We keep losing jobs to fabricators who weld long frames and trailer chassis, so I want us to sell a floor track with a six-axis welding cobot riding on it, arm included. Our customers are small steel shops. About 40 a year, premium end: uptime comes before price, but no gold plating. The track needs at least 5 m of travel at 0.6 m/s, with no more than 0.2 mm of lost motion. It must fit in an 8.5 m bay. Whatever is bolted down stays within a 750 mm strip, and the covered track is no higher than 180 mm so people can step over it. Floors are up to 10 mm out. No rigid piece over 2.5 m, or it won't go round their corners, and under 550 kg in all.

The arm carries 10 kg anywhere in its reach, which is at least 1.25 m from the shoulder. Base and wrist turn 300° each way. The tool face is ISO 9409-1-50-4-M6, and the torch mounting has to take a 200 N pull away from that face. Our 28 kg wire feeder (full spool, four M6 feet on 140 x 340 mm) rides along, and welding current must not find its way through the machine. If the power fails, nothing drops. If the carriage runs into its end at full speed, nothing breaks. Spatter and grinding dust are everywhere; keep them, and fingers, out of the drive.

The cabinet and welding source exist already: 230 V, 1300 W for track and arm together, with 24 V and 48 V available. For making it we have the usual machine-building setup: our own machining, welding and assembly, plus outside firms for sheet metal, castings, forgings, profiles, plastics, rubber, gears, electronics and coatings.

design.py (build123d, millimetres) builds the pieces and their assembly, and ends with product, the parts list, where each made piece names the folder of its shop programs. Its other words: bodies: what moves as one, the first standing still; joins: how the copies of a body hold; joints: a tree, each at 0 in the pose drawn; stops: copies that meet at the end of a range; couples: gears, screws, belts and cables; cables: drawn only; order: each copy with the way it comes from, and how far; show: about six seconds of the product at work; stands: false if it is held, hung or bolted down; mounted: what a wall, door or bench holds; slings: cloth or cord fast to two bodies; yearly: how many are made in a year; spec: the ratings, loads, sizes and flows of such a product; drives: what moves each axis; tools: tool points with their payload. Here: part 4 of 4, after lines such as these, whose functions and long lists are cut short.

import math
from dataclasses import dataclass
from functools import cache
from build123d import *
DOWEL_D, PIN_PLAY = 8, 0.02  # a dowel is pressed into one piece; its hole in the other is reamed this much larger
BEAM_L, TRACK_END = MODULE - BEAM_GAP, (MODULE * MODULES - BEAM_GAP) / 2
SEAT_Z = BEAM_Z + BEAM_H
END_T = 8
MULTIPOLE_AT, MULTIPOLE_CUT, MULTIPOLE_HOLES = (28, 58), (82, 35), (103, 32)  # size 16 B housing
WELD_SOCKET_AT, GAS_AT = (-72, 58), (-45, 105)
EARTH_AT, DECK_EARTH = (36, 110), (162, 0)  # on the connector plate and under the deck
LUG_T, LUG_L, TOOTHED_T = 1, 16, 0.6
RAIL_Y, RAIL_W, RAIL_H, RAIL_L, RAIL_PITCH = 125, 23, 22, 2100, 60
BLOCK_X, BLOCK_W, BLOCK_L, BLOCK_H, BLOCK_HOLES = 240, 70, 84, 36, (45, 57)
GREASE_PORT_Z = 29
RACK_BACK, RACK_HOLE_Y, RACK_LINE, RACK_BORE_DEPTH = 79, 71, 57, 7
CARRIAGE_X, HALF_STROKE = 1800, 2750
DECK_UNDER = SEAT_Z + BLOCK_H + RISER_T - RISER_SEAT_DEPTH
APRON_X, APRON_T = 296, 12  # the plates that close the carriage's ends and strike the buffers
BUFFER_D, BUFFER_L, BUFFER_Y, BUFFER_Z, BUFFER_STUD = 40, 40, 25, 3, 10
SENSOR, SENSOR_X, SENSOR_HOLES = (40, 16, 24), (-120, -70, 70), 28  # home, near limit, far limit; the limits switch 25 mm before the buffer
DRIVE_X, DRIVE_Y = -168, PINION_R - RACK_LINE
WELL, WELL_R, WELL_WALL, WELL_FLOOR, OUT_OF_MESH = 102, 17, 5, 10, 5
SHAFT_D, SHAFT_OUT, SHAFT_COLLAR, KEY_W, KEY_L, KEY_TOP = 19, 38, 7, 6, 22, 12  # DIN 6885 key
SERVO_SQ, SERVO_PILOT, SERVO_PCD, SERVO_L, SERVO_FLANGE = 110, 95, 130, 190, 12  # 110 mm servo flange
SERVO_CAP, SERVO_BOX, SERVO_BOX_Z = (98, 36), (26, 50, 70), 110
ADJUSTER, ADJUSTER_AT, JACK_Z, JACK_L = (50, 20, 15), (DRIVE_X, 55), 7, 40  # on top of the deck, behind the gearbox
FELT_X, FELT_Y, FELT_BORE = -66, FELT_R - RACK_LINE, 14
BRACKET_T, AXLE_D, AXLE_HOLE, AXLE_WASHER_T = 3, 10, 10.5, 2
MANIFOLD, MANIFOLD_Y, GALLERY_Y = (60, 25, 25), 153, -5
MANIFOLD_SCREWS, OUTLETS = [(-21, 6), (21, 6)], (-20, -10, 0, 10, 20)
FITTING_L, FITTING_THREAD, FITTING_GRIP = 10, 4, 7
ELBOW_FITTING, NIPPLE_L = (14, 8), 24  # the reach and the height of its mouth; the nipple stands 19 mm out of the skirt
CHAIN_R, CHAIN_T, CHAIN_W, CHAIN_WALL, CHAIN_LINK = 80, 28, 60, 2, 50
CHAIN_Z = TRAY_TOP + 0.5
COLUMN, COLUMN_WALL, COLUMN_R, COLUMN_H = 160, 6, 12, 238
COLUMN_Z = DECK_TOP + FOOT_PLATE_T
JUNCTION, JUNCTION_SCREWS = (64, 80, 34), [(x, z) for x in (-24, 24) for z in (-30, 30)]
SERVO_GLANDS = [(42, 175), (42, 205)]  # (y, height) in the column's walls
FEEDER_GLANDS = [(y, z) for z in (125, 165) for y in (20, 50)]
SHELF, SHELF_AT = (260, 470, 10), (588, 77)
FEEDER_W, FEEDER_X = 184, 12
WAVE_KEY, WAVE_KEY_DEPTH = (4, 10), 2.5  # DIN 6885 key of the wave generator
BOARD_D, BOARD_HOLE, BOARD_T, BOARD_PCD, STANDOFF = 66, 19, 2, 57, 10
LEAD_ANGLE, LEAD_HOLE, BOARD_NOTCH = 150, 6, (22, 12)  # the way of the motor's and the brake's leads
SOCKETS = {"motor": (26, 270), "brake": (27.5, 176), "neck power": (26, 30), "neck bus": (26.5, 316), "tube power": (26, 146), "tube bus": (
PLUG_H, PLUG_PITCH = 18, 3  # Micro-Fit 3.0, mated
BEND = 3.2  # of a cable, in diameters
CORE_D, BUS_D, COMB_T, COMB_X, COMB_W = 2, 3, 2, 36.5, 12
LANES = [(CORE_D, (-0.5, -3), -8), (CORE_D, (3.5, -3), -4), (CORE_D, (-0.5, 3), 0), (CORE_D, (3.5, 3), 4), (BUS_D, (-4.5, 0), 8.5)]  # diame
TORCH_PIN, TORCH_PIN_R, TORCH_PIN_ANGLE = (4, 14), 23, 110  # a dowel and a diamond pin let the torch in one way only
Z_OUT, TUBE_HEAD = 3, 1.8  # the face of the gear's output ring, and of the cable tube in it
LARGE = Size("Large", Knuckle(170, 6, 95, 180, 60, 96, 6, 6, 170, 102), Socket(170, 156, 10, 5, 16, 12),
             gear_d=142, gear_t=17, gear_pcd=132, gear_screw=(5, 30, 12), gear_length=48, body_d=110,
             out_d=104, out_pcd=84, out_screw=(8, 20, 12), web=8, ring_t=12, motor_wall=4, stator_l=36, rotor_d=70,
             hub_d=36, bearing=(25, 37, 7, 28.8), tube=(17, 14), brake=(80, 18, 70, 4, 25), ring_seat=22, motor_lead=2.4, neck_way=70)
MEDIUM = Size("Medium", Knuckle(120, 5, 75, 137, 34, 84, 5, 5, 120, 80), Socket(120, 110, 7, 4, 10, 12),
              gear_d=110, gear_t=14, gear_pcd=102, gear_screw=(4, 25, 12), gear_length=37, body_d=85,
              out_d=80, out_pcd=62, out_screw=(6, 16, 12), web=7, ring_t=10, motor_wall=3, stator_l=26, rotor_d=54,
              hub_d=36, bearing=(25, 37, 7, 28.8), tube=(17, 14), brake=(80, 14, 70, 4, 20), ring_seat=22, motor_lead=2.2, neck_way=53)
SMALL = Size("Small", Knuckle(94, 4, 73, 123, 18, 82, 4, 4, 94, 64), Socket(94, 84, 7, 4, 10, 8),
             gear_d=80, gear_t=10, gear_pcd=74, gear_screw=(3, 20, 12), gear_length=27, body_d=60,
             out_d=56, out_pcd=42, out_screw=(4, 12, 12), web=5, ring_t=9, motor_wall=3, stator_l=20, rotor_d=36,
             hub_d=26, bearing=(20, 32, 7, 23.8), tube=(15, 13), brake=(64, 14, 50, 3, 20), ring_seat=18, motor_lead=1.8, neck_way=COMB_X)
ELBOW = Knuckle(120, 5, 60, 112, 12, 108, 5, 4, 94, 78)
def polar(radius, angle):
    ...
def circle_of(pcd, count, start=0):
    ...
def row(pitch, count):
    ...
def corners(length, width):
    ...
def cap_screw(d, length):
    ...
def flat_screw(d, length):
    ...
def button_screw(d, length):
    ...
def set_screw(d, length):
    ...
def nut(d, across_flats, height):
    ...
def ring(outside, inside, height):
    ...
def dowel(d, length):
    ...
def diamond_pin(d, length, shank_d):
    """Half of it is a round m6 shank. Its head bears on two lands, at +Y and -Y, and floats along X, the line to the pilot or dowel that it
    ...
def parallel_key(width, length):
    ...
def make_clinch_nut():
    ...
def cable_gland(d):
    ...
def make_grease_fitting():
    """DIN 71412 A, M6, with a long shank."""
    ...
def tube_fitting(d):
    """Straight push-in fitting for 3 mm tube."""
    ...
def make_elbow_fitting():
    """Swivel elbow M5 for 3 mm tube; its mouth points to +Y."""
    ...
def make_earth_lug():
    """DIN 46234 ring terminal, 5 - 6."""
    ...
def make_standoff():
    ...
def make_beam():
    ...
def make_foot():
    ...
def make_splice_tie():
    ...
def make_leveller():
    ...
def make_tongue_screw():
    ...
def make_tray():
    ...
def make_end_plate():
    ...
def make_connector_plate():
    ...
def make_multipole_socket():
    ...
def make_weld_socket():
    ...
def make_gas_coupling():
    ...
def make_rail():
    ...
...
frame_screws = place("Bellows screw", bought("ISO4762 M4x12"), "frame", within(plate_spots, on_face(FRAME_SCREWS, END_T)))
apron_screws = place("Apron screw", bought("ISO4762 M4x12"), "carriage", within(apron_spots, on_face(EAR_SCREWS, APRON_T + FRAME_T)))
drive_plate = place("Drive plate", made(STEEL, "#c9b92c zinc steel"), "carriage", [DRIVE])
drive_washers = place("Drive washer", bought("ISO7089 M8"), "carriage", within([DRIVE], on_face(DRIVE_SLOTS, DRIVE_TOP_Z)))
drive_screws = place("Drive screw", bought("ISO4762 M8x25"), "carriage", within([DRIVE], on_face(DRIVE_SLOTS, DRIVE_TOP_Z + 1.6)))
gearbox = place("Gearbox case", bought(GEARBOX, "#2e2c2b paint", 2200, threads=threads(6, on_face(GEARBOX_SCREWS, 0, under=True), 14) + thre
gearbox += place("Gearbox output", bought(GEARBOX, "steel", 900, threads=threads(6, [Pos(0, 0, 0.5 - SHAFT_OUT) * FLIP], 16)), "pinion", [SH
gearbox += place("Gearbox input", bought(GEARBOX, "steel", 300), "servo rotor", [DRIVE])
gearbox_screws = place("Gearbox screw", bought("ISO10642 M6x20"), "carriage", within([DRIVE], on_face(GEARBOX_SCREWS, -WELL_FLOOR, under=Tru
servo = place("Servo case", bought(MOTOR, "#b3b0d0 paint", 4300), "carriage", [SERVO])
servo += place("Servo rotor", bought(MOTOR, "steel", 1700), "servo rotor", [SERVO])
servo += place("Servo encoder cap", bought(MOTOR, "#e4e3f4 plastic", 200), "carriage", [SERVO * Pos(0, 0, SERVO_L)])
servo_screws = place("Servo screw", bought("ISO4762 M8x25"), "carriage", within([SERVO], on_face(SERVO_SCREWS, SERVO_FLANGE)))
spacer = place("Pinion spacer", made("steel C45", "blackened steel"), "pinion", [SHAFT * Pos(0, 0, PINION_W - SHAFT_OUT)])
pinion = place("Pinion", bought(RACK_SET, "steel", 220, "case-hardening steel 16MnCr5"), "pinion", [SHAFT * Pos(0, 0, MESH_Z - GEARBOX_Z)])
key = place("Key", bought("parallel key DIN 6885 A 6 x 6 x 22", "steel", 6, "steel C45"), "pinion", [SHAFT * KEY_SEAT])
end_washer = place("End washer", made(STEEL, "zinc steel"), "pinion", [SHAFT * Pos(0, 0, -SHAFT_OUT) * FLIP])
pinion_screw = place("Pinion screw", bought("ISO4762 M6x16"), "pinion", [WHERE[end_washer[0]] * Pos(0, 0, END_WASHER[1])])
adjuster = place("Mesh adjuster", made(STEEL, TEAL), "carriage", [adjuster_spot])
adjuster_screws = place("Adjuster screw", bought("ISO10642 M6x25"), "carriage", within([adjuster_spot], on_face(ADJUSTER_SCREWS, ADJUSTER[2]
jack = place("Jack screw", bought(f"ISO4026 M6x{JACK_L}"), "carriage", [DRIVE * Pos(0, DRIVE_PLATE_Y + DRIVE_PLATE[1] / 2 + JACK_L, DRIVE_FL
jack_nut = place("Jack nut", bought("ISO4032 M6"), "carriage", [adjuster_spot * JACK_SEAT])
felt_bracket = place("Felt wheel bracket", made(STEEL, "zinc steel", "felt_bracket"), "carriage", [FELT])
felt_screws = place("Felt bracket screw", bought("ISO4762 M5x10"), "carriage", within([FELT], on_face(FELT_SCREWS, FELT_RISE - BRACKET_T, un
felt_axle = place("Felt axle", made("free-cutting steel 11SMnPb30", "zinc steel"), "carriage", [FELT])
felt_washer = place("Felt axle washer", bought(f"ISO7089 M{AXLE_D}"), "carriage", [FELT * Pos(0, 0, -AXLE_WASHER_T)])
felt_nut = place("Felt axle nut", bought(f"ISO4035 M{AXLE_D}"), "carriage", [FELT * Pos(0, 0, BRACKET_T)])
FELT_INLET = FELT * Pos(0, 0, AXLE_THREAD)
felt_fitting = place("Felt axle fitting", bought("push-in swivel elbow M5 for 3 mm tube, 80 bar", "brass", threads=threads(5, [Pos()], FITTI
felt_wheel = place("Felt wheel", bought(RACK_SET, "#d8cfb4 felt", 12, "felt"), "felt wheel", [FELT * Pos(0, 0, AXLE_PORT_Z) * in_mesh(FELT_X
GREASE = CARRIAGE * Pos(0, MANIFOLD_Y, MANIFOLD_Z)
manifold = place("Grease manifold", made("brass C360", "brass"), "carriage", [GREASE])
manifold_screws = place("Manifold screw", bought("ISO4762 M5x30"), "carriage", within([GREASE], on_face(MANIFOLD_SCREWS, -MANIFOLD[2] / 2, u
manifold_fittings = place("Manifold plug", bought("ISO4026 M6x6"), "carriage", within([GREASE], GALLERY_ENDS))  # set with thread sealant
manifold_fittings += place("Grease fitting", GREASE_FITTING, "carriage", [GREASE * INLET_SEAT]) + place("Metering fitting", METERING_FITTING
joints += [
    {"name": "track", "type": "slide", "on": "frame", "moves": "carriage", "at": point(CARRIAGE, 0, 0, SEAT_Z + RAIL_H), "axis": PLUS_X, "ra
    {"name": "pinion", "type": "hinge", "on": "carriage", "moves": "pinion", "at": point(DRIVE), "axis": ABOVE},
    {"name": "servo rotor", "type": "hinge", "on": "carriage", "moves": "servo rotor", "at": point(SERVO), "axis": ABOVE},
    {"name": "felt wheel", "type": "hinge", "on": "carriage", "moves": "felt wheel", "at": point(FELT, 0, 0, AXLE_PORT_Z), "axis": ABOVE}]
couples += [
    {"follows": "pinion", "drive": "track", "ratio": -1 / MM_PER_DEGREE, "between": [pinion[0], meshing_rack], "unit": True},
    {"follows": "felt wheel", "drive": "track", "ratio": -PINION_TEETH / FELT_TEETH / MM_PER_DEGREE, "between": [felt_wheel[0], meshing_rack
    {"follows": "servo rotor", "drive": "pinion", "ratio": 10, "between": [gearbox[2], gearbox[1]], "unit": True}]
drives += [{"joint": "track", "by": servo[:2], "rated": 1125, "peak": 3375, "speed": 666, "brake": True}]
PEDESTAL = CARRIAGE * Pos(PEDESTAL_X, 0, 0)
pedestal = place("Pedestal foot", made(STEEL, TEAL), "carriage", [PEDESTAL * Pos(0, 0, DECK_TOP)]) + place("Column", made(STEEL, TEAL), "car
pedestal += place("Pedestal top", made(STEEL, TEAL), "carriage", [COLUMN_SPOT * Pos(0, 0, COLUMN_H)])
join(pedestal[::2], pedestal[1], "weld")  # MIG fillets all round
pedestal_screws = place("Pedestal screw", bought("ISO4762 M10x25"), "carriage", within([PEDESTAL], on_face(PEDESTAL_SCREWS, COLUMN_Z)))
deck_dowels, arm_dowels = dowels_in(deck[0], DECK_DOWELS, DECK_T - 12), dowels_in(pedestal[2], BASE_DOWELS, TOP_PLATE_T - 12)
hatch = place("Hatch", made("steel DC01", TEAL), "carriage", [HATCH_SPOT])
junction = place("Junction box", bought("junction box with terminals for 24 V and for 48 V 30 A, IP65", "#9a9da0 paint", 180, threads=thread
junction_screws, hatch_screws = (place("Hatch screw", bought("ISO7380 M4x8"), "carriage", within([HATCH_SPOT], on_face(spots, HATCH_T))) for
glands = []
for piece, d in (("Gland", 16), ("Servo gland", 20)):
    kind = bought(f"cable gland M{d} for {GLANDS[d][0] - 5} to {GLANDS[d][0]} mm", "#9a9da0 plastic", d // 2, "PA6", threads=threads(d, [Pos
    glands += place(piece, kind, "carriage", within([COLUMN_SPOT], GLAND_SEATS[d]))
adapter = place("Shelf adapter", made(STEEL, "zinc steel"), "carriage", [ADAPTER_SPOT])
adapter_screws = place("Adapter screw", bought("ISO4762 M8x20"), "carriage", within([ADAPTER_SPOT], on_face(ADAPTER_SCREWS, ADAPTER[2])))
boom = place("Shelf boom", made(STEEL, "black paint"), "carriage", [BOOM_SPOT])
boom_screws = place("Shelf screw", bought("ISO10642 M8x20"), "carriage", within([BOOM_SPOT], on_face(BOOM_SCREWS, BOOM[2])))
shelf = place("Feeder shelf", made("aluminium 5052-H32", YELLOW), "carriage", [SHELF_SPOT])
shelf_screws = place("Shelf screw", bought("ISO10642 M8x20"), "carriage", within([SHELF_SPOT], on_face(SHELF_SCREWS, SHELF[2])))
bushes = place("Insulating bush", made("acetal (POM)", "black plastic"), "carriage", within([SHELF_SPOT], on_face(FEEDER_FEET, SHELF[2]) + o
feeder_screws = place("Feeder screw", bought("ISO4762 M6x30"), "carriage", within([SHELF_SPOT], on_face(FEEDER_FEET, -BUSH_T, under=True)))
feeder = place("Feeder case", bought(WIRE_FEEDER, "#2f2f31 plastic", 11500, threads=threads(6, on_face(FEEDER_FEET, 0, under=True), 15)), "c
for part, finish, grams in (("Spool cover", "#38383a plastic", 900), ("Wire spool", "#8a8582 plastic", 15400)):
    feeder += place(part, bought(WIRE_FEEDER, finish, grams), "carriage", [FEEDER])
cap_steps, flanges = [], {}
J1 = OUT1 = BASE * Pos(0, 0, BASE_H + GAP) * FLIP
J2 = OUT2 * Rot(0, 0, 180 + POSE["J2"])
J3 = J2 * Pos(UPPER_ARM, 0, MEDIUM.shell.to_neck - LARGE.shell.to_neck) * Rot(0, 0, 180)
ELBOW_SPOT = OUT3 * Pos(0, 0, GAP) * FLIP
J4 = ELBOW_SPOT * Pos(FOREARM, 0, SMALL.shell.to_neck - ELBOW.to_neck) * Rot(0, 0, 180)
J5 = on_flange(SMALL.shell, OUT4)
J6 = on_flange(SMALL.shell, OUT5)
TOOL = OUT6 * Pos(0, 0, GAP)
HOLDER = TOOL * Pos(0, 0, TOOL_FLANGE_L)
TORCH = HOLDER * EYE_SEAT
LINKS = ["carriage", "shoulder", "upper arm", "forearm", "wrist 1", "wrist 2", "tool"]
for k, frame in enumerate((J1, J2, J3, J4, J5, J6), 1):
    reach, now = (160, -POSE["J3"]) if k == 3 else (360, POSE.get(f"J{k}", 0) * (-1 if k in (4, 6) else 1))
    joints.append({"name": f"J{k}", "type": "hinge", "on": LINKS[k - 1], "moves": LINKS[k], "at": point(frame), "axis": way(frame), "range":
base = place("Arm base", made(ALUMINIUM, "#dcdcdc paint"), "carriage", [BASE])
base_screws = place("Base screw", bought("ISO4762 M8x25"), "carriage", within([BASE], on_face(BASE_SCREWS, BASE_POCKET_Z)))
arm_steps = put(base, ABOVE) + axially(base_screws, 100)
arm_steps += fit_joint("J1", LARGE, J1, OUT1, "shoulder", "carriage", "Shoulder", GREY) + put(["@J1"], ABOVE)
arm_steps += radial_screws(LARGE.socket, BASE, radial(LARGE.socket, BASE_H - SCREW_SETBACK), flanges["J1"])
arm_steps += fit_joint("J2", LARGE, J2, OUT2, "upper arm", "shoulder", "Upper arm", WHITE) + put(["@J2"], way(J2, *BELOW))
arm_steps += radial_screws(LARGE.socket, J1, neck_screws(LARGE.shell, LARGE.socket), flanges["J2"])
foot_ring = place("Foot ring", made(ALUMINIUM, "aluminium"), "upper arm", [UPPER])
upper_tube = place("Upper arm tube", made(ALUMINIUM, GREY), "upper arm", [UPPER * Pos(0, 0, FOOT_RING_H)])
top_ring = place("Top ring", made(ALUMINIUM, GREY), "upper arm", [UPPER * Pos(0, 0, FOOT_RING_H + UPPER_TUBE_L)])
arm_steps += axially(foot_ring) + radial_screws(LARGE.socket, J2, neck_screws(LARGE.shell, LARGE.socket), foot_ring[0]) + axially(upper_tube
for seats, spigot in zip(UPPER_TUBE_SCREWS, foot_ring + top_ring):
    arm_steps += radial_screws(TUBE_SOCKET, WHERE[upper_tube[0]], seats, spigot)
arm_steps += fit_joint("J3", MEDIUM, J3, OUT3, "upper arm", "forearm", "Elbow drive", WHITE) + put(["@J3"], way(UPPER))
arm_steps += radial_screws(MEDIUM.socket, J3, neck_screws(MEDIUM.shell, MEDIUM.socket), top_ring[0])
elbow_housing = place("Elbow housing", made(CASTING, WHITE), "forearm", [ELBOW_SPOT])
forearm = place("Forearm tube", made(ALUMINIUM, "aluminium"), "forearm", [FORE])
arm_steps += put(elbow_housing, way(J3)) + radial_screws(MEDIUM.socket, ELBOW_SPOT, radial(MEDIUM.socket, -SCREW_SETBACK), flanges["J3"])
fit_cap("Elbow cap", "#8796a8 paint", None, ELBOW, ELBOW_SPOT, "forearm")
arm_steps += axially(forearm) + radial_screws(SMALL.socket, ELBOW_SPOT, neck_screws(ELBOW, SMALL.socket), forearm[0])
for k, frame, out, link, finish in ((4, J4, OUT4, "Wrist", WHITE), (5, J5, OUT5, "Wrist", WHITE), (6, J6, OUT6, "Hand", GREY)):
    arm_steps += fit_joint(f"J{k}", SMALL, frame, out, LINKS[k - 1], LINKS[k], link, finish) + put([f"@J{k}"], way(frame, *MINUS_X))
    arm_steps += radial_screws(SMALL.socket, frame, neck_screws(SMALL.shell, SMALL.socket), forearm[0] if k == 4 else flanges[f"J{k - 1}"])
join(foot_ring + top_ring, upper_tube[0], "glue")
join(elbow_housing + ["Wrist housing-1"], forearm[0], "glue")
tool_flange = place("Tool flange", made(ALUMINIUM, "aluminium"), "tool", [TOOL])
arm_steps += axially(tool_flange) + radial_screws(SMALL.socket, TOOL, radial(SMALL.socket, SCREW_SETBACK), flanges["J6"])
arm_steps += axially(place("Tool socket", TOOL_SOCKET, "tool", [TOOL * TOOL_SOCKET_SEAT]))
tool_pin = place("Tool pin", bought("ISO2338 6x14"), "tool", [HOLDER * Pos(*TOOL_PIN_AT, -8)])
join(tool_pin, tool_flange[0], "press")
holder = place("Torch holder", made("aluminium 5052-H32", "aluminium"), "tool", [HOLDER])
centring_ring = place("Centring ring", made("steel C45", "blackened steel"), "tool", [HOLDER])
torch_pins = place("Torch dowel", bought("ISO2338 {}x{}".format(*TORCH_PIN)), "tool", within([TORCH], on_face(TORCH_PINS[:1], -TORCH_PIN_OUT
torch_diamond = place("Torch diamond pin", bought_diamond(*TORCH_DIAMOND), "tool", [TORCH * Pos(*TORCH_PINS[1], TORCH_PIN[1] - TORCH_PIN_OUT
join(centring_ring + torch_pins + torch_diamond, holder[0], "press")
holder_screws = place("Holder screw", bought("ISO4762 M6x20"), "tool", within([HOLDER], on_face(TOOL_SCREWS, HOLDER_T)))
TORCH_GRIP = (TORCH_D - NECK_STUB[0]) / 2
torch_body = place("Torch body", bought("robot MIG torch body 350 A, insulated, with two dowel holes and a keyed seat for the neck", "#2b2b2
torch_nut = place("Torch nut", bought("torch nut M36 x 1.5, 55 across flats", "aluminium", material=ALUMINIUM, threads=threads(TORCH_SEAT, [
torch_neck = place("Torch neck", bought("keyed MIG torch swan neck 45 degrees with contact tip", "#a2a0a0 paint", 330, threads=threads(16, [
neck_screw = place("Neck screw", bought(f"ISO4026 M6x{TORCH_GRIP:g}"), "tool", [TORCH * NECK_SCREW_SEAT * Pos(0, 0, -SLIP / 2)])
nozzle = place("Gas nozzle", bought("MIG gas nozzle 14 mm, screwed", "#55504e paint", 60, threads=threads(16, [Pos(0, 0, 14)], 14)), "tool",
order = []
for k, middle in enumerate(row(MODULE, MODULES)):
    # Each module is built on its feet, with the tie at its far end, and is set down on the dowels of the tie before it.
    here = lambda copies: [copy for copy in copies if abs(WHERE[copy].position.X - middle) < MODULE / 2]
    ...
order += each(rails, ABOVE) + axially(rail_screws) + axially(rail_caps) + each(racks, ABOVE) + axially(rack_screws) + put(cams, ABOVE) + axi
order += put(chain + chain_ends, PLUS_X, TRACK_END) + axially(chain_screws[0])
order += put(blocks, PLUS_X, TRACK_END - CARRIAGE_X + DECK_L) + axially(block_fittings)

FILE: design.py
order += group("felt wheel", put(felt_axle) + put(felt_wheel, ABOVE) + axially(felt_washer) + put(felt_bracket, ABOVE) + axially(felt_nut) + axially(felt_fitting))
order += group("deck", put(deck) + put(aprons, BELOW) + axially(deck_dowels) + put(risers + tow + sensors + manifold, BELOW) + axially(riser_screws + tow_screws + sensor_screws)
               + axially(manifold_screws + manifold_fittings) + put(["@felt wheel"], BELOW) + axially(felt_screws) + each(deck_earth, BELOW) + put(adjuster, ABOVE) + axially(adjuster_screws))
order += [{"put": ["@deck"], "path": [[0, 0, 140]]}] + axially(block_screws + chain_screws[1])
order += group("drive", put(drive_plate) + put(gearbox, ABOVE, 100) + axially(gearbox_screws) + put(spacer, BELOW) + axially(key) + put(pinion, BELOW) + axially(end_washer) + axially(pinion_screw))
order += [{"put": ["@drive"], "path": [[0, OUT_OF_MESH - 0.4, 0], [0, 0, 120]]}] + axially(jack) + axially(jack_nut) + axially(drive_washers) + axially(drive_screws) + put(servo, ABOVE) + axially(servo_screws, 200)
for k, (plate, backing, pins) in enumerate(zip(stop_plates, buffer_plates, stop_dowels), 1):
    order += group(f"stop {k}", put([plate]) + axially([backing], sense=-1) + axially(pins, sense=-1)) + put([f"@stop {k}"], ABOVE)
order += axially(stop_screws) + axially(buffers)
order += [{"put": cover, "path": [[side * 6, 0, 0], [0, 0, 160]]} for side, *cover in zip((-1, 1), covers, fixed_frames, moving_frames)] + axially(apron_screws)
order += group("inlet", put(end_plates[:1]) + each(frame_earth, PLUS_X))
order += put(["@inlet"], MINUS_X) + put(end_plates[1:], PLUS_X) + axially(end_screws + frame_screws + sockets) + axially(socket_screws)
for side, skirt, clinches in zip((-1, 1), skirts, skirt_nuts):
    order += group(skirt, put([skirt]) + axially(clinches, 20)) + put([f"@{skirt}"], (0, side, 0), 80)
order += axially(skirt_screws)
order += group("pedestal", put(pedestal[:1]) + each(pedestal[1:], ABOVE) + axially(arm_dowels + glands)) + put(["@pedestal"], ABOVE) + axially(pedestal_screws)
order += group("shelf", put(adapter) + put(boom, ABOVE) + axially(boom_screws) + put(shelf, ABOVE) + axially(shelf_screws) + axially(bushes) + put(feeder, ABOVE) + axially(feeder_screws))
order += put(["@shelf"], ABOVE) + axially(adapter_screws)
order += arm_steps + cap_steps + axially(tool_pin) + group("holder", put(holder) + axially(centring_ring + torch_pins, sense=-1) + axially(torch_diamond)) + put(["@holder"], way(HOLDER)) + axially(holder_screws)
order += axially(torch_body, sense=-1) + axially(torch_nut) + axially(torch_neck, 70) + axially(neck_screw) + axially(nozzle, 70)
order += group("hatch", put(hatch) + axially(junction, sense=-1) + axially(junction_screws)) + put(["@hatch"], FAR) + axially(hatch_screws)

# ---- Cables
# The cabinet and the welding set are left out; their leads end at the connector plate.
# Each supply has its breaker or fuse in the cabinet.
#   230 V servo drive, 3.4 A rated, 10.2 A peak    servo cable, 4 x 0.75 mm2 with earth, and a brake pair   track motor
#   24 V, 0.5 A, from the safety relay             the brake pair                                           track brake
#   5 V, 0.2 A, from the servo drive               encoder cable, 4 shielded pairs                          absolute encoder
#   24 V, 0.1 A, to three controller inputs        switch cable, junction box, a three-core lead to each    home and limit switches
#   48 V, 12 A, 30 A peak, by the safety contactor two cores of 4 mm2, junction box, then 4 x 0.75 mm2      the bridges of six drive boards in a row
#   48 V standby, 0.3 A, never switched            bus cable, junction box, then the five-core bus lead     their controllers and encoder chips, and the tool socket
#   48 V "run", 0.7 A, from the safety relay       bus cable and bus lead                                   their brake coils and torque-off inputs
#   CAN, ended with 120 ohm by the last plug       a pair in bus cable and bus lead                         six drive boards and the tool socket
#   each board: bridge for 13 A, 20 A peak         three motor leads; brake lead, 0.25 A, held at half      its motor and brake; both encoder chips are on it
#   42 V, 5 A, from the welding set                feeder cable                                             wire feeder
#   welding current, 300 A at 60%, and gas         2 x 25 mm2 and a hose                                    wire feeder
#   protective earth, 6 mm2                        two leads from the multipole socket                      the earth screws of frame and deck
# The motors of the large, medium and small joints draw 12.8, 9.8 and 3.5 A at rated torque and 20, 14 and 5 A at peak, through 1.5, 1 and 0.5 mm2.
# The hose pack that takes wire, current and gas from the feeder's connector to the torch comes with the welding set
# The latched plugs are left out; each lead stands straight for its plug's height and ends on its socket
# The stop button on the cabinet ends the arc and has all seven drives brake to rest; after 0.5 s the safety relay takes off their torque and drops their brakes.
# A hold-to-run button beside it gives "run" without the contactor, so that one person can lift a joint's brake and move the arm by hand.
cables, GREASE_TUBE = [], "clear nylon tube"


def on(body, frame, *points):
    return [(body, (frame * Pos(*p)).position) for p in points]


def lay(d, finish, route):
    """A cable from corner to corner, with each corner rounded."""
    points = [p for _, p in route]
    ways = [(b - a).normalized() for a, b in zip(points, points[1:])]
    through = [(*route[0], ways[0])]
    for (body, p), before, after in zip(route[1:], ways, ways[1:]):
        setback = BEND * d * math.tan(math.radians(before.get_angle(after)) / 2)
        middle = p + (after - before).normalized() * (math.hypot(setback, BEND * d) - BEND * d) if setback > d else None
        through += [(body, p - before * setback, before)] + [(body, middle, (before + after).normalized())] * bool(middle) + [(body, p + after * setback, after)]
    through.append((*route[-1], ways[-1]))
    apart = [step for k, step in enumerate(through) if k in (0, len(through) - 1) or min((step[1] - through[k - 1][1]).length, (step[1] - through[-1][1]).length) > 1]
    cables.append({"d": d, "finish": finish if finish == GREASE_TUBE else f"{finish} rubber", "through": [[body, [round(v, 2) for v in p], [round(v, 4) for v in u]] for body, p, u in apart]})


def through_chain(d, finish, socket, lane, rise, *beyond, top=COLUMN_Z + 10):
    """From the connector plate along the tray, through the chain, and up toward the column."""
    y, z = CHAIN_R + lane[0], CHAIN_Z + lane[1]
    x = -TRACK_END - END_T + socket[0]
    route = on("frame", Pos(), (x, *socket[1:]), (x + 60, *socket[1:]), (x + 360, -y, z))
    route += on("carriage", Pos(CHAIN_LOOP_X, 0, z), *[polar(y / math.cos(math.radians(15)), angle) for angle in range(-75, 90, 30)])
    lay(d, finish, route + on("carriage", CARRIAGE, (rise[0], y, z), (*rise, z), (*rise, top), *beyond))


def to_gland(x, gland, *beyond):
    y, z = gland[0], COLUMN_Z + gland[1]
    return [(x, y, z)] + [(p[0], y if p[1] is None else p[1], z) for p in beyond]


def to_junction(x, y):
    return (x, y, JUNCTION_Z - 30), (x, y, JUNCTION_Z)


JUNCTION_Z, JUNCTION_Y = COLUMN_Z + (COLUMN_H - JUNCTION[1]) / 2, (COLUMN - JUNCTION[2]) / 2
SERVO_PLUGS = [(DRIVE_X - (SERVO_SQ + SERVO_BOX[0]) / 2, y) for y in (None, DRIVE_Y + SERVO_BOX[1] / 2 - 1.5)]
FEEDER_PLUG = (SHELF_AT[0] + FEEDER_X - FEEDER_W / 2, None)
pole = lambda k, z=0: (16, MULTIPOLE_AT[0] + 15 * k, MULTIPOLE_AT[1] + z)
through_chain(10.5, "orange", pole(-2, -10), (6.25, 9.5), (66, 0), *to_gland(70, SERVO_GLANDS[1], *SERVO_PLUGS))
through_chain(7, "green", pole(-2, 2), (5, 21), (52, 0), *to_gland(50, SERVO_GLANDS[0], *SERVO_PLUGS))
through_chain(6, "black", pole(-1, -12), (-2.25, 7.5), (77, 12), *to_junction(92, JUNCTION_Y - 10))
through_chain(6, "red", pole(0, -12), (-8.5, 7.5), (85, 12), *to_junction(100, JUNCTION_Y - 10))
through_chain(7, "blue", pole(1, -6), (-5.5, 15), (93, 12), *to_junction(109, JUNCTION_Y - 10))
through_chain(5, "grey", pole(2), (-5, 23), (101, 30), *to_junction(118, JUNCTION_Y))
through_chain(8, "black", pole(-1, 8), (5, 33), (132, 25), *to_gland(134, FEEDER_GLANDS[3], FEEDER_PLUG))
through_chain(7, "black", (22, *GAS_AT), (-5, 33), (142, 25), *to_gland(143, FEEDER_GLANDS[1], FEEDER_PLUG))
for side, x, gland in ((-1, 122, FEEDER_GLANDS[0]), (1, 110, FEEDER_GLANDS[2])):
    through_chain(9.6, "black", (20, WELD_SOCKET_AT[0] - 5 * side, WELD_SOCKET_AT[1]), (5 * side, 48), (x, 0), *to_gland(x, gland, FEEDER_PLUG))

EARTH_POLE, EARTH_X, LUG_END = (16, MULTIPOLE_AT[0] - 38, MULTIPOLE_AT[1] + 12), -TRACK_END + TOOTHED_T + 3, DECK_EARTH[1] + LUG_L
LUG_Z = DECK_UNDER - TOOTHED_T - 3
bow = [(-TRACK_END + 45, *EARTH_POLE[1:]), (-TRACK_END + 45, -30, EARTH_AT[1] - 15), (EARTH_X, -10, EARTH_AT[1])]
lay(4, "green", on("frame", Pos(), (EARTH_POLE[0] - END_T - TRACK_END, *EARTH_POLE[1:]), *bow) + on("frame", FRAME_EARTH, (0, LUG_L - 5, 3)))
through_chain(4, "green", (16, MULTIPOLE_AT[0] + 38, MULTIPOLE_AT[1] + 12), (0, 40.5), (DECK_EARTH[0], LUG_END + 24), (DECK_EARTH[0], LUG_END - 5, LUG_Z), top=LUG_Z)

for k, x in enumerate(SENSOR_X):
    y, z, rise = 40 + 5 * (k % 2), DECK_UNDER - 18, x if x > 0 else 58 - 8 * k
    turns = dict.fromkeys([(x, RACK_HOLE_Y - SENSOR[1] / 2, z), (x, y, z), (rise, y, z), (rise, y, COLUMN_Z + 10)])
    lay(3, "grey", on("carriage", CARRIAGE, *turns, *to_junction((76, 69, 83)[k], JUNCTION_Y)))

GREASE_OUT, NIPPLE_X, NIPPLE_Z = MANIFOLD_Y - MANIFOLD[1] / 2 - FITTING_L + FITTING_GRIP, BLOCK_X - BLOCK_L / 2 - FITTING_L + FITTING_GRIP, SEAT_Z + GREASE_PORT_Z
for x, (end, side) in zip(OUTLETS[:1] + OUTLETS[2:], ((-1, 1), (-1, -1), (1, -1), (1, 1))):
    y, lane = side * RAIL_Y, side * (RAIL_Y - 12)
    lay(3, GREASE_TUBE, on("carriage", CARRIAGE, (x, GREASE_OUT, MANIFOLD_Z), (x, lane, MANIFOLD_Z), (end * 90, lane, MANIFOLD_Z), (end * 150, y, NIPPLE_Z), (end * NIPPLE_X, y, NIPPLE_Z)))

lay(3, GREASE_TUBE, on("carriage", CARRIAGE, (OUTLETS[1], GREASE_OUT, MANIFOLD_Z), (OUTLETS[1], 20, MANIFOLD_Z))
    + on("carriage", FELT_INLET, (0, 20 - FELT_Y, ELBOW_FITTING[1]), (0, ELBOW_FITTING[0] - FITTING_GRIP, ELBOW_FITTING[1])))


def plugged(j, body, frame, socket, pin, bow):
    """A lead's first two corners: on its pin of a socket of the board, and over it."""
    radius, angle = SOCKETS[socket]
    x, y = shifted([polar(pin[1], 90 - angle)], *polar(radius + pin[0], -angle))[0]
    return on(body, frame, (x, y, j.z_plugs), (x, y, j.z_plugs - bow))


def by_tube(joint, lead):
    """From a board's socket through the comb and the cable tube, in which the leads twist."""
    (j, frame, body, partner), (name, pin, bow, (_, lane, _)) = joint, lead
    heights = (j.z_plugs - bow, j.z_plugs - STANDOFF + 1.5)
    return plugged(j, body, frame, f"tube {name}", pin, bow) + on(body, frame, *[(*lane, z) for z in heights]) + on(partner, frame, (*lane, Z_OUT + j.web + 4))


def by_neck(joint, lead):
    """From a board's socket through the comb into the housing's neck."""
    (j, frame, body, _), (name, pin, bow, (_, _, y)) = joint, lead
    corners = [(COMB_X, y, j.z_plugs - bow), (COMB_X, y, j.z_plugs - 2), (j.neck_way, y, 0.6 * y - j.shell.to_neck)]
    return plugged(j, body, frame, f"neck {name}", pin, bow) + on(body, frame, *corners)


ARM_JOINTS = [(j, frame, LINKS[k + (j is LARGE)], LINKS[k + (j is not LARGE)]) for k, (j, frame) in enumerate(zip((LARGE, LARGE, MEDIUM, SMALL, SMALL, SMALL), (J1, J2, J3, J4, J5, J6)))]
ARM_LEADS = [("power", pin, PLUG_H + BEND * CORE_D + 0.2, lane) for pin, lane in zip(corners(PLUG_PITCH, PLUG_PITCH), LANES)]
ARM_LEADS += [("bus", (0, 0), STANDOFF + COMB_T + BEND * BUS_D + 0.2, LANES[-1])]
for lead, finish in zip(ARM_LEADS, ("red", "red", "black", "black", "blue")):
    tube, neck = ([route(joint, lead) for joint in ARM_JOINTS] for route in (by_tube, by_neck))
    (d, lane, y), top = lead[3], JUNCTION_Z + JUNCTION[1]
    feed = on("carriage", PEDESTAL, (2 * y, JUNCTION_Y, top), (2 * y, JUNCTION_Y, top + 20), (lane[0], -lane[1], top + 60))
    elbow = on("forearm", ELBOW_SPOT, (0.6 * y, y, -ELBOW.to_neck))
    for route in (feed + tube[0][::-1], neck[0] + tube[1][::-1], neck[1] + neck[2][::-1], tube[2] + elbow + neck[3][::-1], tube[3] + neck[4][::-1], tube[4] + neck[5][::-1]):
        lay(d, finish, route)
lay(BUS_D, "blue", by_tube(ARM_JOINTS[5], ARM_LEADS[-1]) + on("tool", TOOL * TOOL_SOCKET_SEAT, *[(0, 0, -z) for z in (SMALL.shell.d / 2 + 4, 2 * TOOL_SIDE_WALL, TOOL_SIDE_WALL)]))
COIL_LEAD_AT = shifted([polar(LEAD_HOLE / 2 + 1.2, LEAD_ANGLE + 90)], *SMALL.lead_at)[0]
for j, frame, body, _ in ARM_JOINTS:
    wires = [(j.motor_lead, "black", start, j.z_stator, "motor", (0, y), PLUG_H) for start, y in zip(shifted(circle_of(1.2 * j.motor_lead, 3, 30), *j.lead_at), row(PLUG_PITCH, 3))]
    for d, finish, start, z, socket, pin, plug in wires + [(1.5, "yellow", COIL_LEAD_AT, j.z_posts, "brake", (0, 0), 8)]:
        bow = plug + BEND * d
        lay(d, finish, plugged(j, body, frame, socket, pin, bow) + on(body, frame, (*start, j.z_plugs - bow), (*start, z)))


if __name__ == "__main__":
    assembly = Compound(children=[
        *[at * make_beam() for at in PLACES["Beam"]],  # Beam
        *[at * make_foot() for at in PLACES["Foot"]],  # Foot
        *[at * make_splice_tie() for at in PLACES["Splice tie"]],  # Splice tie
        *[at * dowel(DOWEL_D, 20) for at in PLACES["Dowel"]],  # Dowel
        *[at * cap_screw(8, 20) for at in PLACES["Foot screw"]],  # Foot screw
        *[at * make_leveller() for at in PLACES["Leveller"]],  # Leveller
        *[at * nut(20, 30, 10) for at in PLACES["Leveller nut"]],  # Leveller nut
        *[at * make_tongue_screw() for at in PLACES["Tongue screw"]],  # Tongue screw
        *[at * make_tray() for at in PLACES["Chain tray"]],  # Chain tray
        *[at * make_rail() for at in PLACES["Rail"]],  # Rail
        *[at * cap_screw(6, 25) for at in PLACES["Rail screw"]],  # Rail screw
        *[at * make_rail_cap() for at in PLACES["Rail cap"]],  # Rail cap
        *[at * make_rack() for at in PLACES["Rack"]],  # Rack
        *[at * cap_screw(6, 30) for at in PLACES["Rack screw"]],  # Rack screw
        *[at * make_switch_cam() for at in PLACES["Switch cam"]],  # Switch cam
        *[at * flat_screw(6, 35) for at in PLACES["Cam screw"]],  # Cam screw
        *[at * make_stop_plate() for at in PLACES["Stop plate"]],  # Stop plate
        *[at * flat_screw(6, 30) for at in PLACES["Stop screw"]],  # Stop screw
        *[at * make_buffer_plate() for at in PLACES["Buffer plate"]],  # Buffer plate
        *[at * make_buffer() for at in PLACES["Buffer"]],  # Buffer
        *[at * make_connector_plate() for at in PLACES["Connector plate"]],  # Connector plate
        *[at * make_end_plate() for at in PLACES["End plate"]],  # End plate
        *[at * cap_screw(6, 20) for at in PLACES["End plate screw"]],  # End plate screw
        *[at * make_multipole_socket() for at in PLACES["Multipole socket"]],  # Multipole socket
        *[at * cap_screw(4, 12) for at in PLACES["Socket screw"]],  # Socket screw
        *[at * make_weld_socket() for at in PLACES["Welding socket"]],  # Welding socket
        *[at * make_gas_coupling() for at in PLACES["Gas coupling"]],  # Gas coupling
        *[at * ring(10, 5.3, TOOTHED_T) for at in PLACES["Earth washer"]],  # Earth washer
        *[at * make_earth_lug() for at in PLACES["Earth lug"]],  # Earth lug
        *[at * cap_screw(5, 8) for at in PLACES["Earth screw"]],  # Earth screw
        *[at * make_chain_anchor() for at in PLACES["Chain anchor"]],  # Chain anchor
        *[at * cap_screw(5, 12) for at in PLACES["Anchor screw"]],  # Anchor screw
        *[at * nut(5, 8, 4.7) for at in PLACES["Anchor nut"]],  # Anchor nut
        *[at * make_cable_clamp() for at in PLACES["Cable clamp"]],  # Cable clamp
        *[at * cap_screw(5, 16) for at in PLACES["Chain screw"]],  # Chain screw
        *[at * make_block() for at in PLACES["Ball block"]],  # Ball block
        *[at * tube_fitting(6) for at in PLACES["Block fitting"]],  # Block fitting
        *[at * make_riser() for at in PLACES["Riser"]],  # Riser
        *[at * make_deck() for at in PLACES["Deck"]],  # Deck
        *[at * make_apron() for at in PLACES["Apron"]],  # Apron
        *[at * flat_screw(5, 25) for at in PLACES["Riser screw"]],  # Riser screw
        *[at * cap_screw(8, 30) for at in PLACES["Block screw"]],  # Block screw
        *[at * make_near_skirt() for at in PLACES["Near skirt"]],  # Near skirt
        *[at * make_far_skirt() for at in PLACES["Far skirt"]],  # Far skirt
        *[at * make_clinch_nut() for at in PLACES["Skirt nut"]],  # Skirt nut
        *[at * flat_screw(5, 20) for at in PLACES["Skirt screw"]],  # Skirt screw
        *[at * make_sensor() for at in PLACES["Proximity switch"]],  # Proximity switch
        *[at * cap_screw(4, 25) for at in PLACES["Switch screw"]],  # Switch screw
        *[at * make_tow_bracket() for at in PLACES["Tow bracket"]],  # Tow bracket
        *[at * flat_screw(5, 20) for at in PLACES["Tow screw"]],  # Tow screw
        *[at * make_chain() for at in PLACES["Cable chain"]],  # Cable chain
        *[at * make_chain_end() for at in PLACES["Chain end"]],  # Chain end
        *[at * make_near_bellows() for at in PLACES["Near bellows"]],  # Near bellows
        *[at * make_far_bellows() for at in PLACES["Far bellows"]],  # Far bellows
        *[at * make_bellows_frame() for at in PLACES["Bellows frame"]],  # Bellows frame
        *[at * make_bellows_flange() for at in PLACES["Bellows flange"]],  # Bellows flange
        *[at * cap_screw(4, 12) for at in PLACES["Bellows screw"]],  # Bellows screw
        *[at * cap_screw(4, 12) for at in PLACES["Apron screw"]],  # Apron screw
        *[at * make_drive_plate() for at in PLACES["Drive plate"]],  # Drive plate
        *[at * ring(16, 8.4, 1.6) for at in PLACES["Drive washer"]],  # Drive washer
        *[at * cap_screw(8, 25) for at in PLACES["Drive screw"]],  # Drive screw
        *[at * make_gearbox_case() for at in PLACES["Gearbox case"]],  # Gearbox case
        *[at * make_gearbox_output() for at in PLACES["Gearbox output"]],  # Gearbox output
        *[at * make_gearbox_input() for at in PLACES["Gearbox input"]],  # Gearbox input
        *[at * flat_screw(6, 20) for at in PLACES["Gearbox screw"]],  # Gearbox screw
        *[at * make_servo_case() for at in PLACES["Servo case"]],  # Servo case
        *[at * make_servo_rotor() for at in PLACES["Servo rotor"]],  # Servo rotor
        *[at * make_servo_cap() for at in PLACES["Servo encoder cap"]],  # Servo encoder cap
        *[at * cap_screw(8, 25) for at in PLACES["Servo screw"]],  # Servo screw
        *[at * make_pinion_spacer() for at in PLACES["Pinion spacer"]],  # Pinion spacer
        *[at * make_pinion() for at in PLACES["Pinion"]],  # Pinion
        *[at * parallel_key(KEY_W, KEY_L) for at in PLACES["Key"]],  # Key
        *[at * make_end_washer() for at in PLACES["End washer"]],  # End washer
        *[at * cap_screw(6, 16) for at in PLACES["Pinion screw"]],  # Pinion screw
        *[at * make_adjuster() for at in PLACES["Mesh adjuster"]],  # Mesh adjuster
        *[at * flat_screw(6, 25) for at in PLACES["Adjuster screw"]],  # Adjuster screw
        *[at * set_screw(6, JACK_L) for at in PLACES["Jack screw"]],  # Jack screw
        *[at * nut(6, 10, 5.2) for at in PLACES["Jack nut"]],  # Jack nut
        *[at * make_felt_bracket() for at in PLACES["Felt wheel bracket"]],  # Felt wheel bracket
        *[at * cap_screw(5, 10) for at in PLACES["Felt bracket screw"]],  # Felt bracket screw
        *[at * make_felt_axle() for at in PLACES["Felt axle"]],  # Felt axle
        *[at * ring(20, AXLE_HOLE, AXLE_WASHER_T) for at in PLACES["Felt axle washer"]],  # Felt axle washer
        *[at * nut(10, 16, 5) for at in PLACES["Felt axle nut"]],  # Felt axle nut
        *[at * make_elbow_fitting() for at in PLACES["Felt axle fitting"]],  # Felt axle fitting
        *[at * make_felt_wheel() for at in PLACES["Felt wheel"]],  # Felt wheel
        *[at * make_manifold() for at in PLACES["Grease manifold"]],  # Grease manifold
        *[at * cap_screw(5, 30) for at in PLACES["Manifold screw"]],  # Manifold screw
        *[at * set_screw(6, 6) for at in PLACES["Manifold plug"]],  # Manifold plug
        *[at * make_grease_fitting() for at in PLACES["Grease fitting"]],  # Grease fitting
        *[at * tube_fitting(5) for at in PLACES["Metering fitting"]],  # Metering fitting
        *[at * make_pedestal_foot() for at in PLACES["Pedestal foot"]],  # Pedestal foot
        *[at * make_column() for at in PLACES["Column"]],  # Column
        *[at * make_pedestal_top() for at in PLACES["Pedestal top"]],  # Pedestal top
        *[at * cap_screw(10, 25) for at in PLACES["Pedestal screw"]],  # Pedestal screw
        *[at * make_hatch() for at in PLACES["Hatch"]],  # Hatch
        *[at * make_junction_box() for at in PLACES["Junction box"]],  # Junction box
        *[at * button_screw(4, 8) for at in PLACES["Hatch screw"]],  # Hatch screw
        *[at * cable_gland(16) for at in PLACES["Gland"]],  # Gland
        *[at * cable_gland(20) for at in PLACES["Servo gland"]],  # Servo gland
        *[at * make_adapter() for at in PLACES["Shelf adapter"]],  # Shelf adapter
        *[at * cap_screw(8, 20) for at in PLACES["Adapter screw"]],  # Adapter screw
        *[at * make_boom() for at in PLACES["Shelf boom"]],  # Shelf boom
        *[at * flat_screw(8, 20) for at in PLACES["Shelf screw"]],  # Shelf screw
        *[at * make_shelf() for at in PLACES["Feeder shelf"]],  # Feeder shelf
        *[at * make_bush() for at in PLACES["Insulating bush"]],  # Insulating bush
        *[at * cap_screw(6, 30) for at in PLACES["Feeder screw"]],  # Feeder screw
        *[at * make_feeder_case() for at in PLACES["Feeder case"]],  # Feeder case
        *[at * make_spool_cover() for at in PLACES["Spool cover"]],  # Spool cover
        *[at * make_spool() for at in PLACES["Wire spool"]],  # Wire spool
        *[at * make_arm_base() for at in PLACES["Arm base"]],  # Arm base
        *[at * cap_screw(8, 25) for at in PLACES["Base screw"]],  # Base screw
        *[at * make_large_housing() for at in PLACES["Shoulder housing"]],  # Shoulder housing
        *[at * gear_case(LARGE) for at in PLACES["Large gear case"]],  # Large gear case
        *[at * gear_output(LARGE) for at in PLACES["Large gear output"]],  # Large gear output
        *[at * wave_generator(LARGE) for at in PLACES["Large wave generator"]],  # Large wave generator
        *[at * make_large_cable_tube() for at in PLACES["Large cable tube"]],  # Large cable tube
        *[at * make_large_rotor_shaft() for at in PLACES["Large rotor shaft"]],  # Large rotor shaft
        *[at * parallel_key(*WAVE_KEY) for at in PLACES["Wave generator key"]],  # Wave generator key
        *[at * rotor(LARGE) for at in PLACES["Large rotor"]],  # Large rotor
        *[at * stator(LARGE) for at in PLACES["Large stator"]],  # Large stator
        *[at * make_large_motor_housing() for at in PLACES["Large motor housing"]],  # Large motor housing
        *[at * diamond_pin(*LARGE.pin) for at in PLACES["Large joint dowel"]],  # Large joint dowel
        *[at * bearing_inner(LARGE) for at in PLACES["Large bearing inner ring"]],  # Large bearing inner ring
        *[at * bearing_outer(LARGE) for at in PLACES["Large bearing outer ring"]],  # Large bearing outer ring
        *[at * brake_body(LARGE) for at in PLACES["Large brake"]],  # Large brake
        *[at * brake_disc(LARGE) for at in PLACES["Large brake disc"]],  # Large brake disc
        *[at * cap_screw(4, 25) for at in PLACES["Large brake screw"]],  # Large brake screw
        *[at * motor_ring(LARGE) for at in PLACES["Large motor encoder ring"]],  # Large motor encoder ring
        *[at * output_ring(LARGE) for at in PLACES["Large output encoder ring"]],  # Large output encoder ring
        *[at * set_screw(3, 5) for at in PLACES["Encoder ring screw"]],  # Encoder ring screw
        *[at * make_standoff() for at in PLACES["Standoff"]],  # Standoff
        *[at * make_drive_board() for at in PLACES["Drive board"]],  # Drive board
        *[at * button_screw(3, 6) for at in PLACES["Board screw"]],  # Board screw
        *[at * make_lead_comb() for at in PLACES["Lead comb"]],  # Lead comb
        *[at * make_heat_bar() for at in PLACES["Heat bar"]],  # Heat bar
        *[at * cap_screw(3, 30) for at in PLACES["Heat bar screw"]],  # Heat bar screw
        *[at * make_heat_pad() for at in PLACES["Heat pad"]],  # Heat pad
        *[at * cap_screw(5, 30) for at in PLACES["Large gear screw"]],  # Large gear screw

        *[at * make_large_output_flange() for at in PLACES["Large output flange"]],  # Large output flange
        *[at * cap_screw(8, 20) for at in PLACES["Large flange screw"]],  # Large flange screw
        *[at * seal(LARGE) for at in PLACES["Large seal"]],  # Large seal
        *[at * cable_bush(LARGE) for at in PLACES["Large cable bush"]],  # Large cable bush
        *[at * make_large_cap() for at in PLACES["Shoulder cap"]],  # Shoulder cap
        *[at * button_screw(3, 8) for at in PLACES["Cap screw"]],  # Cap screw
        *[at * dowel(5, 16) for at in PLACES["Radial dowel 5 mm"]],  # Radial dowel 5 mm
        *[at * flat_screw(5, 16) for at in PLACES["Radial screw M5"]],  # Radial screw M5
        *[at * make_large_housing() for at in PLACES["Upper arm housing"]],  # Upper arm housing
        *[at * make_large_cap() for at in PLACES["Upper arm cap"]],  # Upper arm cap
        *[at * make_foot_ring() for at in PLACES["Foot ring"]],  # Foot ring
        *[at * make_upper_arm_tube() for at in PLACES["Upper arm tube"]],  # Upper arm tube
        *[at * make_top_ring() for at in PLACES["Top ring"]],  # Top ring
        *[at * dowel(4, 10) for at in PLACES["Radial dowel 4 mm"]],  # Radial dowel 4 mm
        *[at * flat_screw(4, 10) for at in PLACES["Radial screw M4"]],  # Radial screw M4
        *[at * make_medium_housing() for at in PLACES["Elbow drive housing"]],  # Elbow drive housing
        *[at * gear_case(MEDIUM) for at in PLACES["Medium gear case"]],  # Medium gear case
        *[at * gear_output(MEDIUM) for at in PLACES["Medium gear output"]],  # Medium gear output
        *[at * wave_generator(MEDIUM) for at in PLACES["Medium wave generator"]],  # Medium wave generator
        *[at * make_medium_cable_tube() for at in PLACES["Medium cable tube"]],  # Medium cable tube
        *[at * make_medium_rotor_shaft() for at in PLACES["Medium rotor shaft"]],  # Medium rotor shaft
        *[at * rotor(MEDIUM) for at in PLACES["Medium rotor"]],  # Medium rotor
        *[at * stator(MEDIUM) for at in PLACES["Medium stator"]],  # Medium stator
        *[at * make_medium_motor_housing() for at in PLACES["Medium motor housing"]],  # Medium motor housing
        *[at * diamond_pin(*MEDIUM.pin) for at in PLACES["Medium joint dowel"]],  # Medium joint dowel
        *[at * bearing_inner(MEDIUM) for at in PLACES["Medium bearing inner ring"]],  # Medium bearing inner ring
        *[at * bearing_outer(MEDIUM) for at in PLACES["Medium bearing outer ring"]],  # Medium bearing outer ring
        *[at * brake_body(MEDIUM) for at in PLACES["Medium brake"]],  # Medium brake
        *[at * brake_disc(MEDIUM) for at in PLACES["Medium brake disc"]],  # Medium brake disc
        *[at * cap_screw(4, 20) for at in PLACES["Medium brake screw"]],  # Medium brake screw
        *[at * motor_ring(MEDIUM) for at in PLACES["Medium motor encoder ring"]],  # Medium motor encoder ring
        *[at * output_ring(MEDIUM) for at in PLACES["Medium output encoder ring"]],  # Medium output encoder ring
        *[at * cap_screw(4, 25) for at in PLACES["Medium gear screw"]],  # Medium gear screw
        *[at * make_medium_output_flange() for at in PLACES["Medium output flange"]],  # Medium output flange
        *[at * cap_screw(6, 16) for at in PLACES["Medium flange screw"]],  # Medium flange screw
        *[at * seal(MEDIUM) for at in PLACES["Medium seal"]],  # Medium seal
        *[at * cable_bush(MEDIUM) for at in PLACES["Medium cable bush"]],  # Medium cable bush
        *[at * make_medium_cap() for at in PLACES["Elbow drive cap"]],  # Elbow drive cap
        *[at * make_elbow_housing() for at in PLACES["Elbow housing"]],  # Elbow housing
        *[at * make_elbow_cap() for at in PLACES["Elbow cap"]],  # Elbow cap
        *[at * make_forearm_tube() for at in PLACES["Forearm tube"]],  # Forearm tube
        *[at * make_small_housing() for at in PLACES["Wrist housing"]],  # Wrist housing
        *[at * gear_case(SMALL) for at in PLACES["Small gear case"]],  # Small gear case
        *[at * gear_output(SMALL) for at in PLACES["Small gear output"]],  # Small gear output
        *[at * wave_generator(SMALL) for at in PLACES["Small wave generator"]],  # Small wave generator
        *[at * make_small_cable_tube() for at in PLACES["Small cable tube"]],  # Small cable tube
        *[at * make_small_rotor_shaft() for at in PLACES["Small rotor shaft"]],  # Small rotor shaft
        *[at * rotor(SMALL) for at in PLACES["Small rotor"]],  # Small rotor
        *[at * stator(SMALL) for at in PLACES["Small stator"]],  # Small stator
        *[at * make_small_motor_housing() for at in PLACES["Small motor housing"]],  # Small motor housing
        *[at * diamond_pin(*SMALL.pin) for at in PLACES["Small joint dowel"]],  # Small joint dowel
        *[at * bearing_inner(SMALL) for at in PLACES["Small bearing inner ring"]],  # Small bearing inner ring
        *[at * bearing_outer(SMALL) for at in PLACES["Small bearing outer ring"]],  # Small bearing outer ring
        *[at * brake_body(SMALL) for at in PLACES["Small brake"]],  # Small brake
        *[at * brake_disc(SMALL) for at in PLACES["Small brake disc"]],  # Small brake disc
        *[at * cap_screw(3, 20) for at in PLACES["Small brake screw"]],  # Small brake screw
        *[at * motor_ring(SMALL) for at in PLACES["Small motor encoder ring"]],  # Small motor encoder ring
        *[at * output_ring(SMALL) for at in PLACES["Small output encoder ring"]],  # Small output encoder ring
        *[at * cap_screw(3, 20) for at in PLACES["Small gear screw"]],  # Small gear screw
        *[at * make_small_output_flange() for at in PLACES["Small output flange"]],  # Small output flange
        *[at * cap_screw(4, 12) for at in PLACES["Small flange screw"]],  # Small flange screw
        *[at * seal(SMALL) for at in PLACES["Small seal"]],  # Small seal
        *[at * cable_bush(SMALL) for at in PLACES["Small cable bush"]],  # Small cable bush
        *[at * make_small_cap() for at in PLACES["Wrist cap"]],  # Wrist cap
        *[at * make_small_housing() for at in PLACES["Hand housing"]],  # Hand housing
        *[at * make_small_cap() for at in PLACES["Hand cap"]],  # Hand cap
        *[at * make_tool_flange() for at in PLACES["Tool flange"]],  # Tool flange
        *[at * make_tool_socket() for at in PLACES["Tool socket"]],  # Tool socket
        *[at * dowel(6, 14) for at in PLACES["Tool pin"]],  # Tool pin
        *[at * make_torch_holder() for at in PLACES["Torch holder"]],  # Torch holder
        *[at * make_centring_ring() for at in PLACES["Centring ring"]],  # Centring ring
        *[at * dowel(*TORCH_PIN) for at in PLACES["Torch dowel"]],  # Torch dowel
        *[at * diamond_pin(*TORCH_DIAMOND) for at in PLACES["Torch diamond pin"]],  # Torch diamond pin
        *[at * cap_screw(6, 20) for at in PLACES["Holder screw"]],  # Holder screw
        *[at * make_torch_body() for at in PLACES["Torch body"]],  # Torch body
        *[at * make_torch_nut() for at in PLACES["Torch nut"]],  # Torch nut
        *[at * make_torch_neck() for at in PLACES["Torch neck"]],  # Torch neck
        *[at * set_screw(6, TORCH_GRIP) for at in PLACES["Neck screw"]],  # Neck screw
        *[at * make_nozzle() for at in PLACES["Gas nozzle"]],  # Gas nozzle
    ])

product = {
    "name": "Floor track with a six-axis welding cobot",
    "yearly": 40,
    "pieces": pieces,
    "bodies": {body: [copy for copy in BODY if BODY[copy] == body] for body in dict.fromkeys(BODY.values())},
    "joins": joins,
    "joints": joints,
    "couples": couples,
    "drives": drives,
    "stops": [{"joint": "track", "at": side * HALF_STROKE - CARRIAGE_X, "between": [apron, buffer]} for side, apron, buffer in zip((-1, 1), aprons, buffers[::2])],
    "slings": [[copy, "frame", "carriage"] for copy in covers + chain],
    "cables": cables,
    "tools": [{"on": tool_flange[0], "at": point(HOLDER), "payload_kg": 10}],
    "order": order,
    "show": [
        {"move": {"track": -1100, "J1": 20, "J2": -28, "J3": -8, "J4": 24, "J5": -12, "J6": 30}, "seconds": 2},
        {"move": {"track": -2800}, "seconds": 2.6, "steady": True},
        {"move": {"track": -2800, "J1": -30, "J2": 0, "J3": 15, "J4": 0, "J5": 30, "J6": -60}, "seconds": 1.5}],
    "stands": False,
    "mounted": levellers,  # the site's anchors pass through them
    "spec": {"grams": 470000, "size": [7550, None, None],  # the mass is an estimate: 45 kg a metre of track and 135 kg that move
             "volts": 230, "watts": 1300, "mates": [[tool_flange[0], "PCD 50"]],
             "flows": [{"of": "grease", "bar": 40, "in": point(GREASE * INLET_SEAT, 0, 0, -8), "out": point(GREASE * OUTLET_SEATS[0], 0, 0, -6), "bore": 1.5}],
             "loads": [{"on": aprons[1], "newtons": 11000, "way": MINUS_X, "at": point(CARRIAGE, APRON_X, 0, SEAT_Z + BUFFER_Z)},
                       {"on": holder[0], "newtons": 200, "way": way(HOLDER), "at": point(TORCH)}]},
}
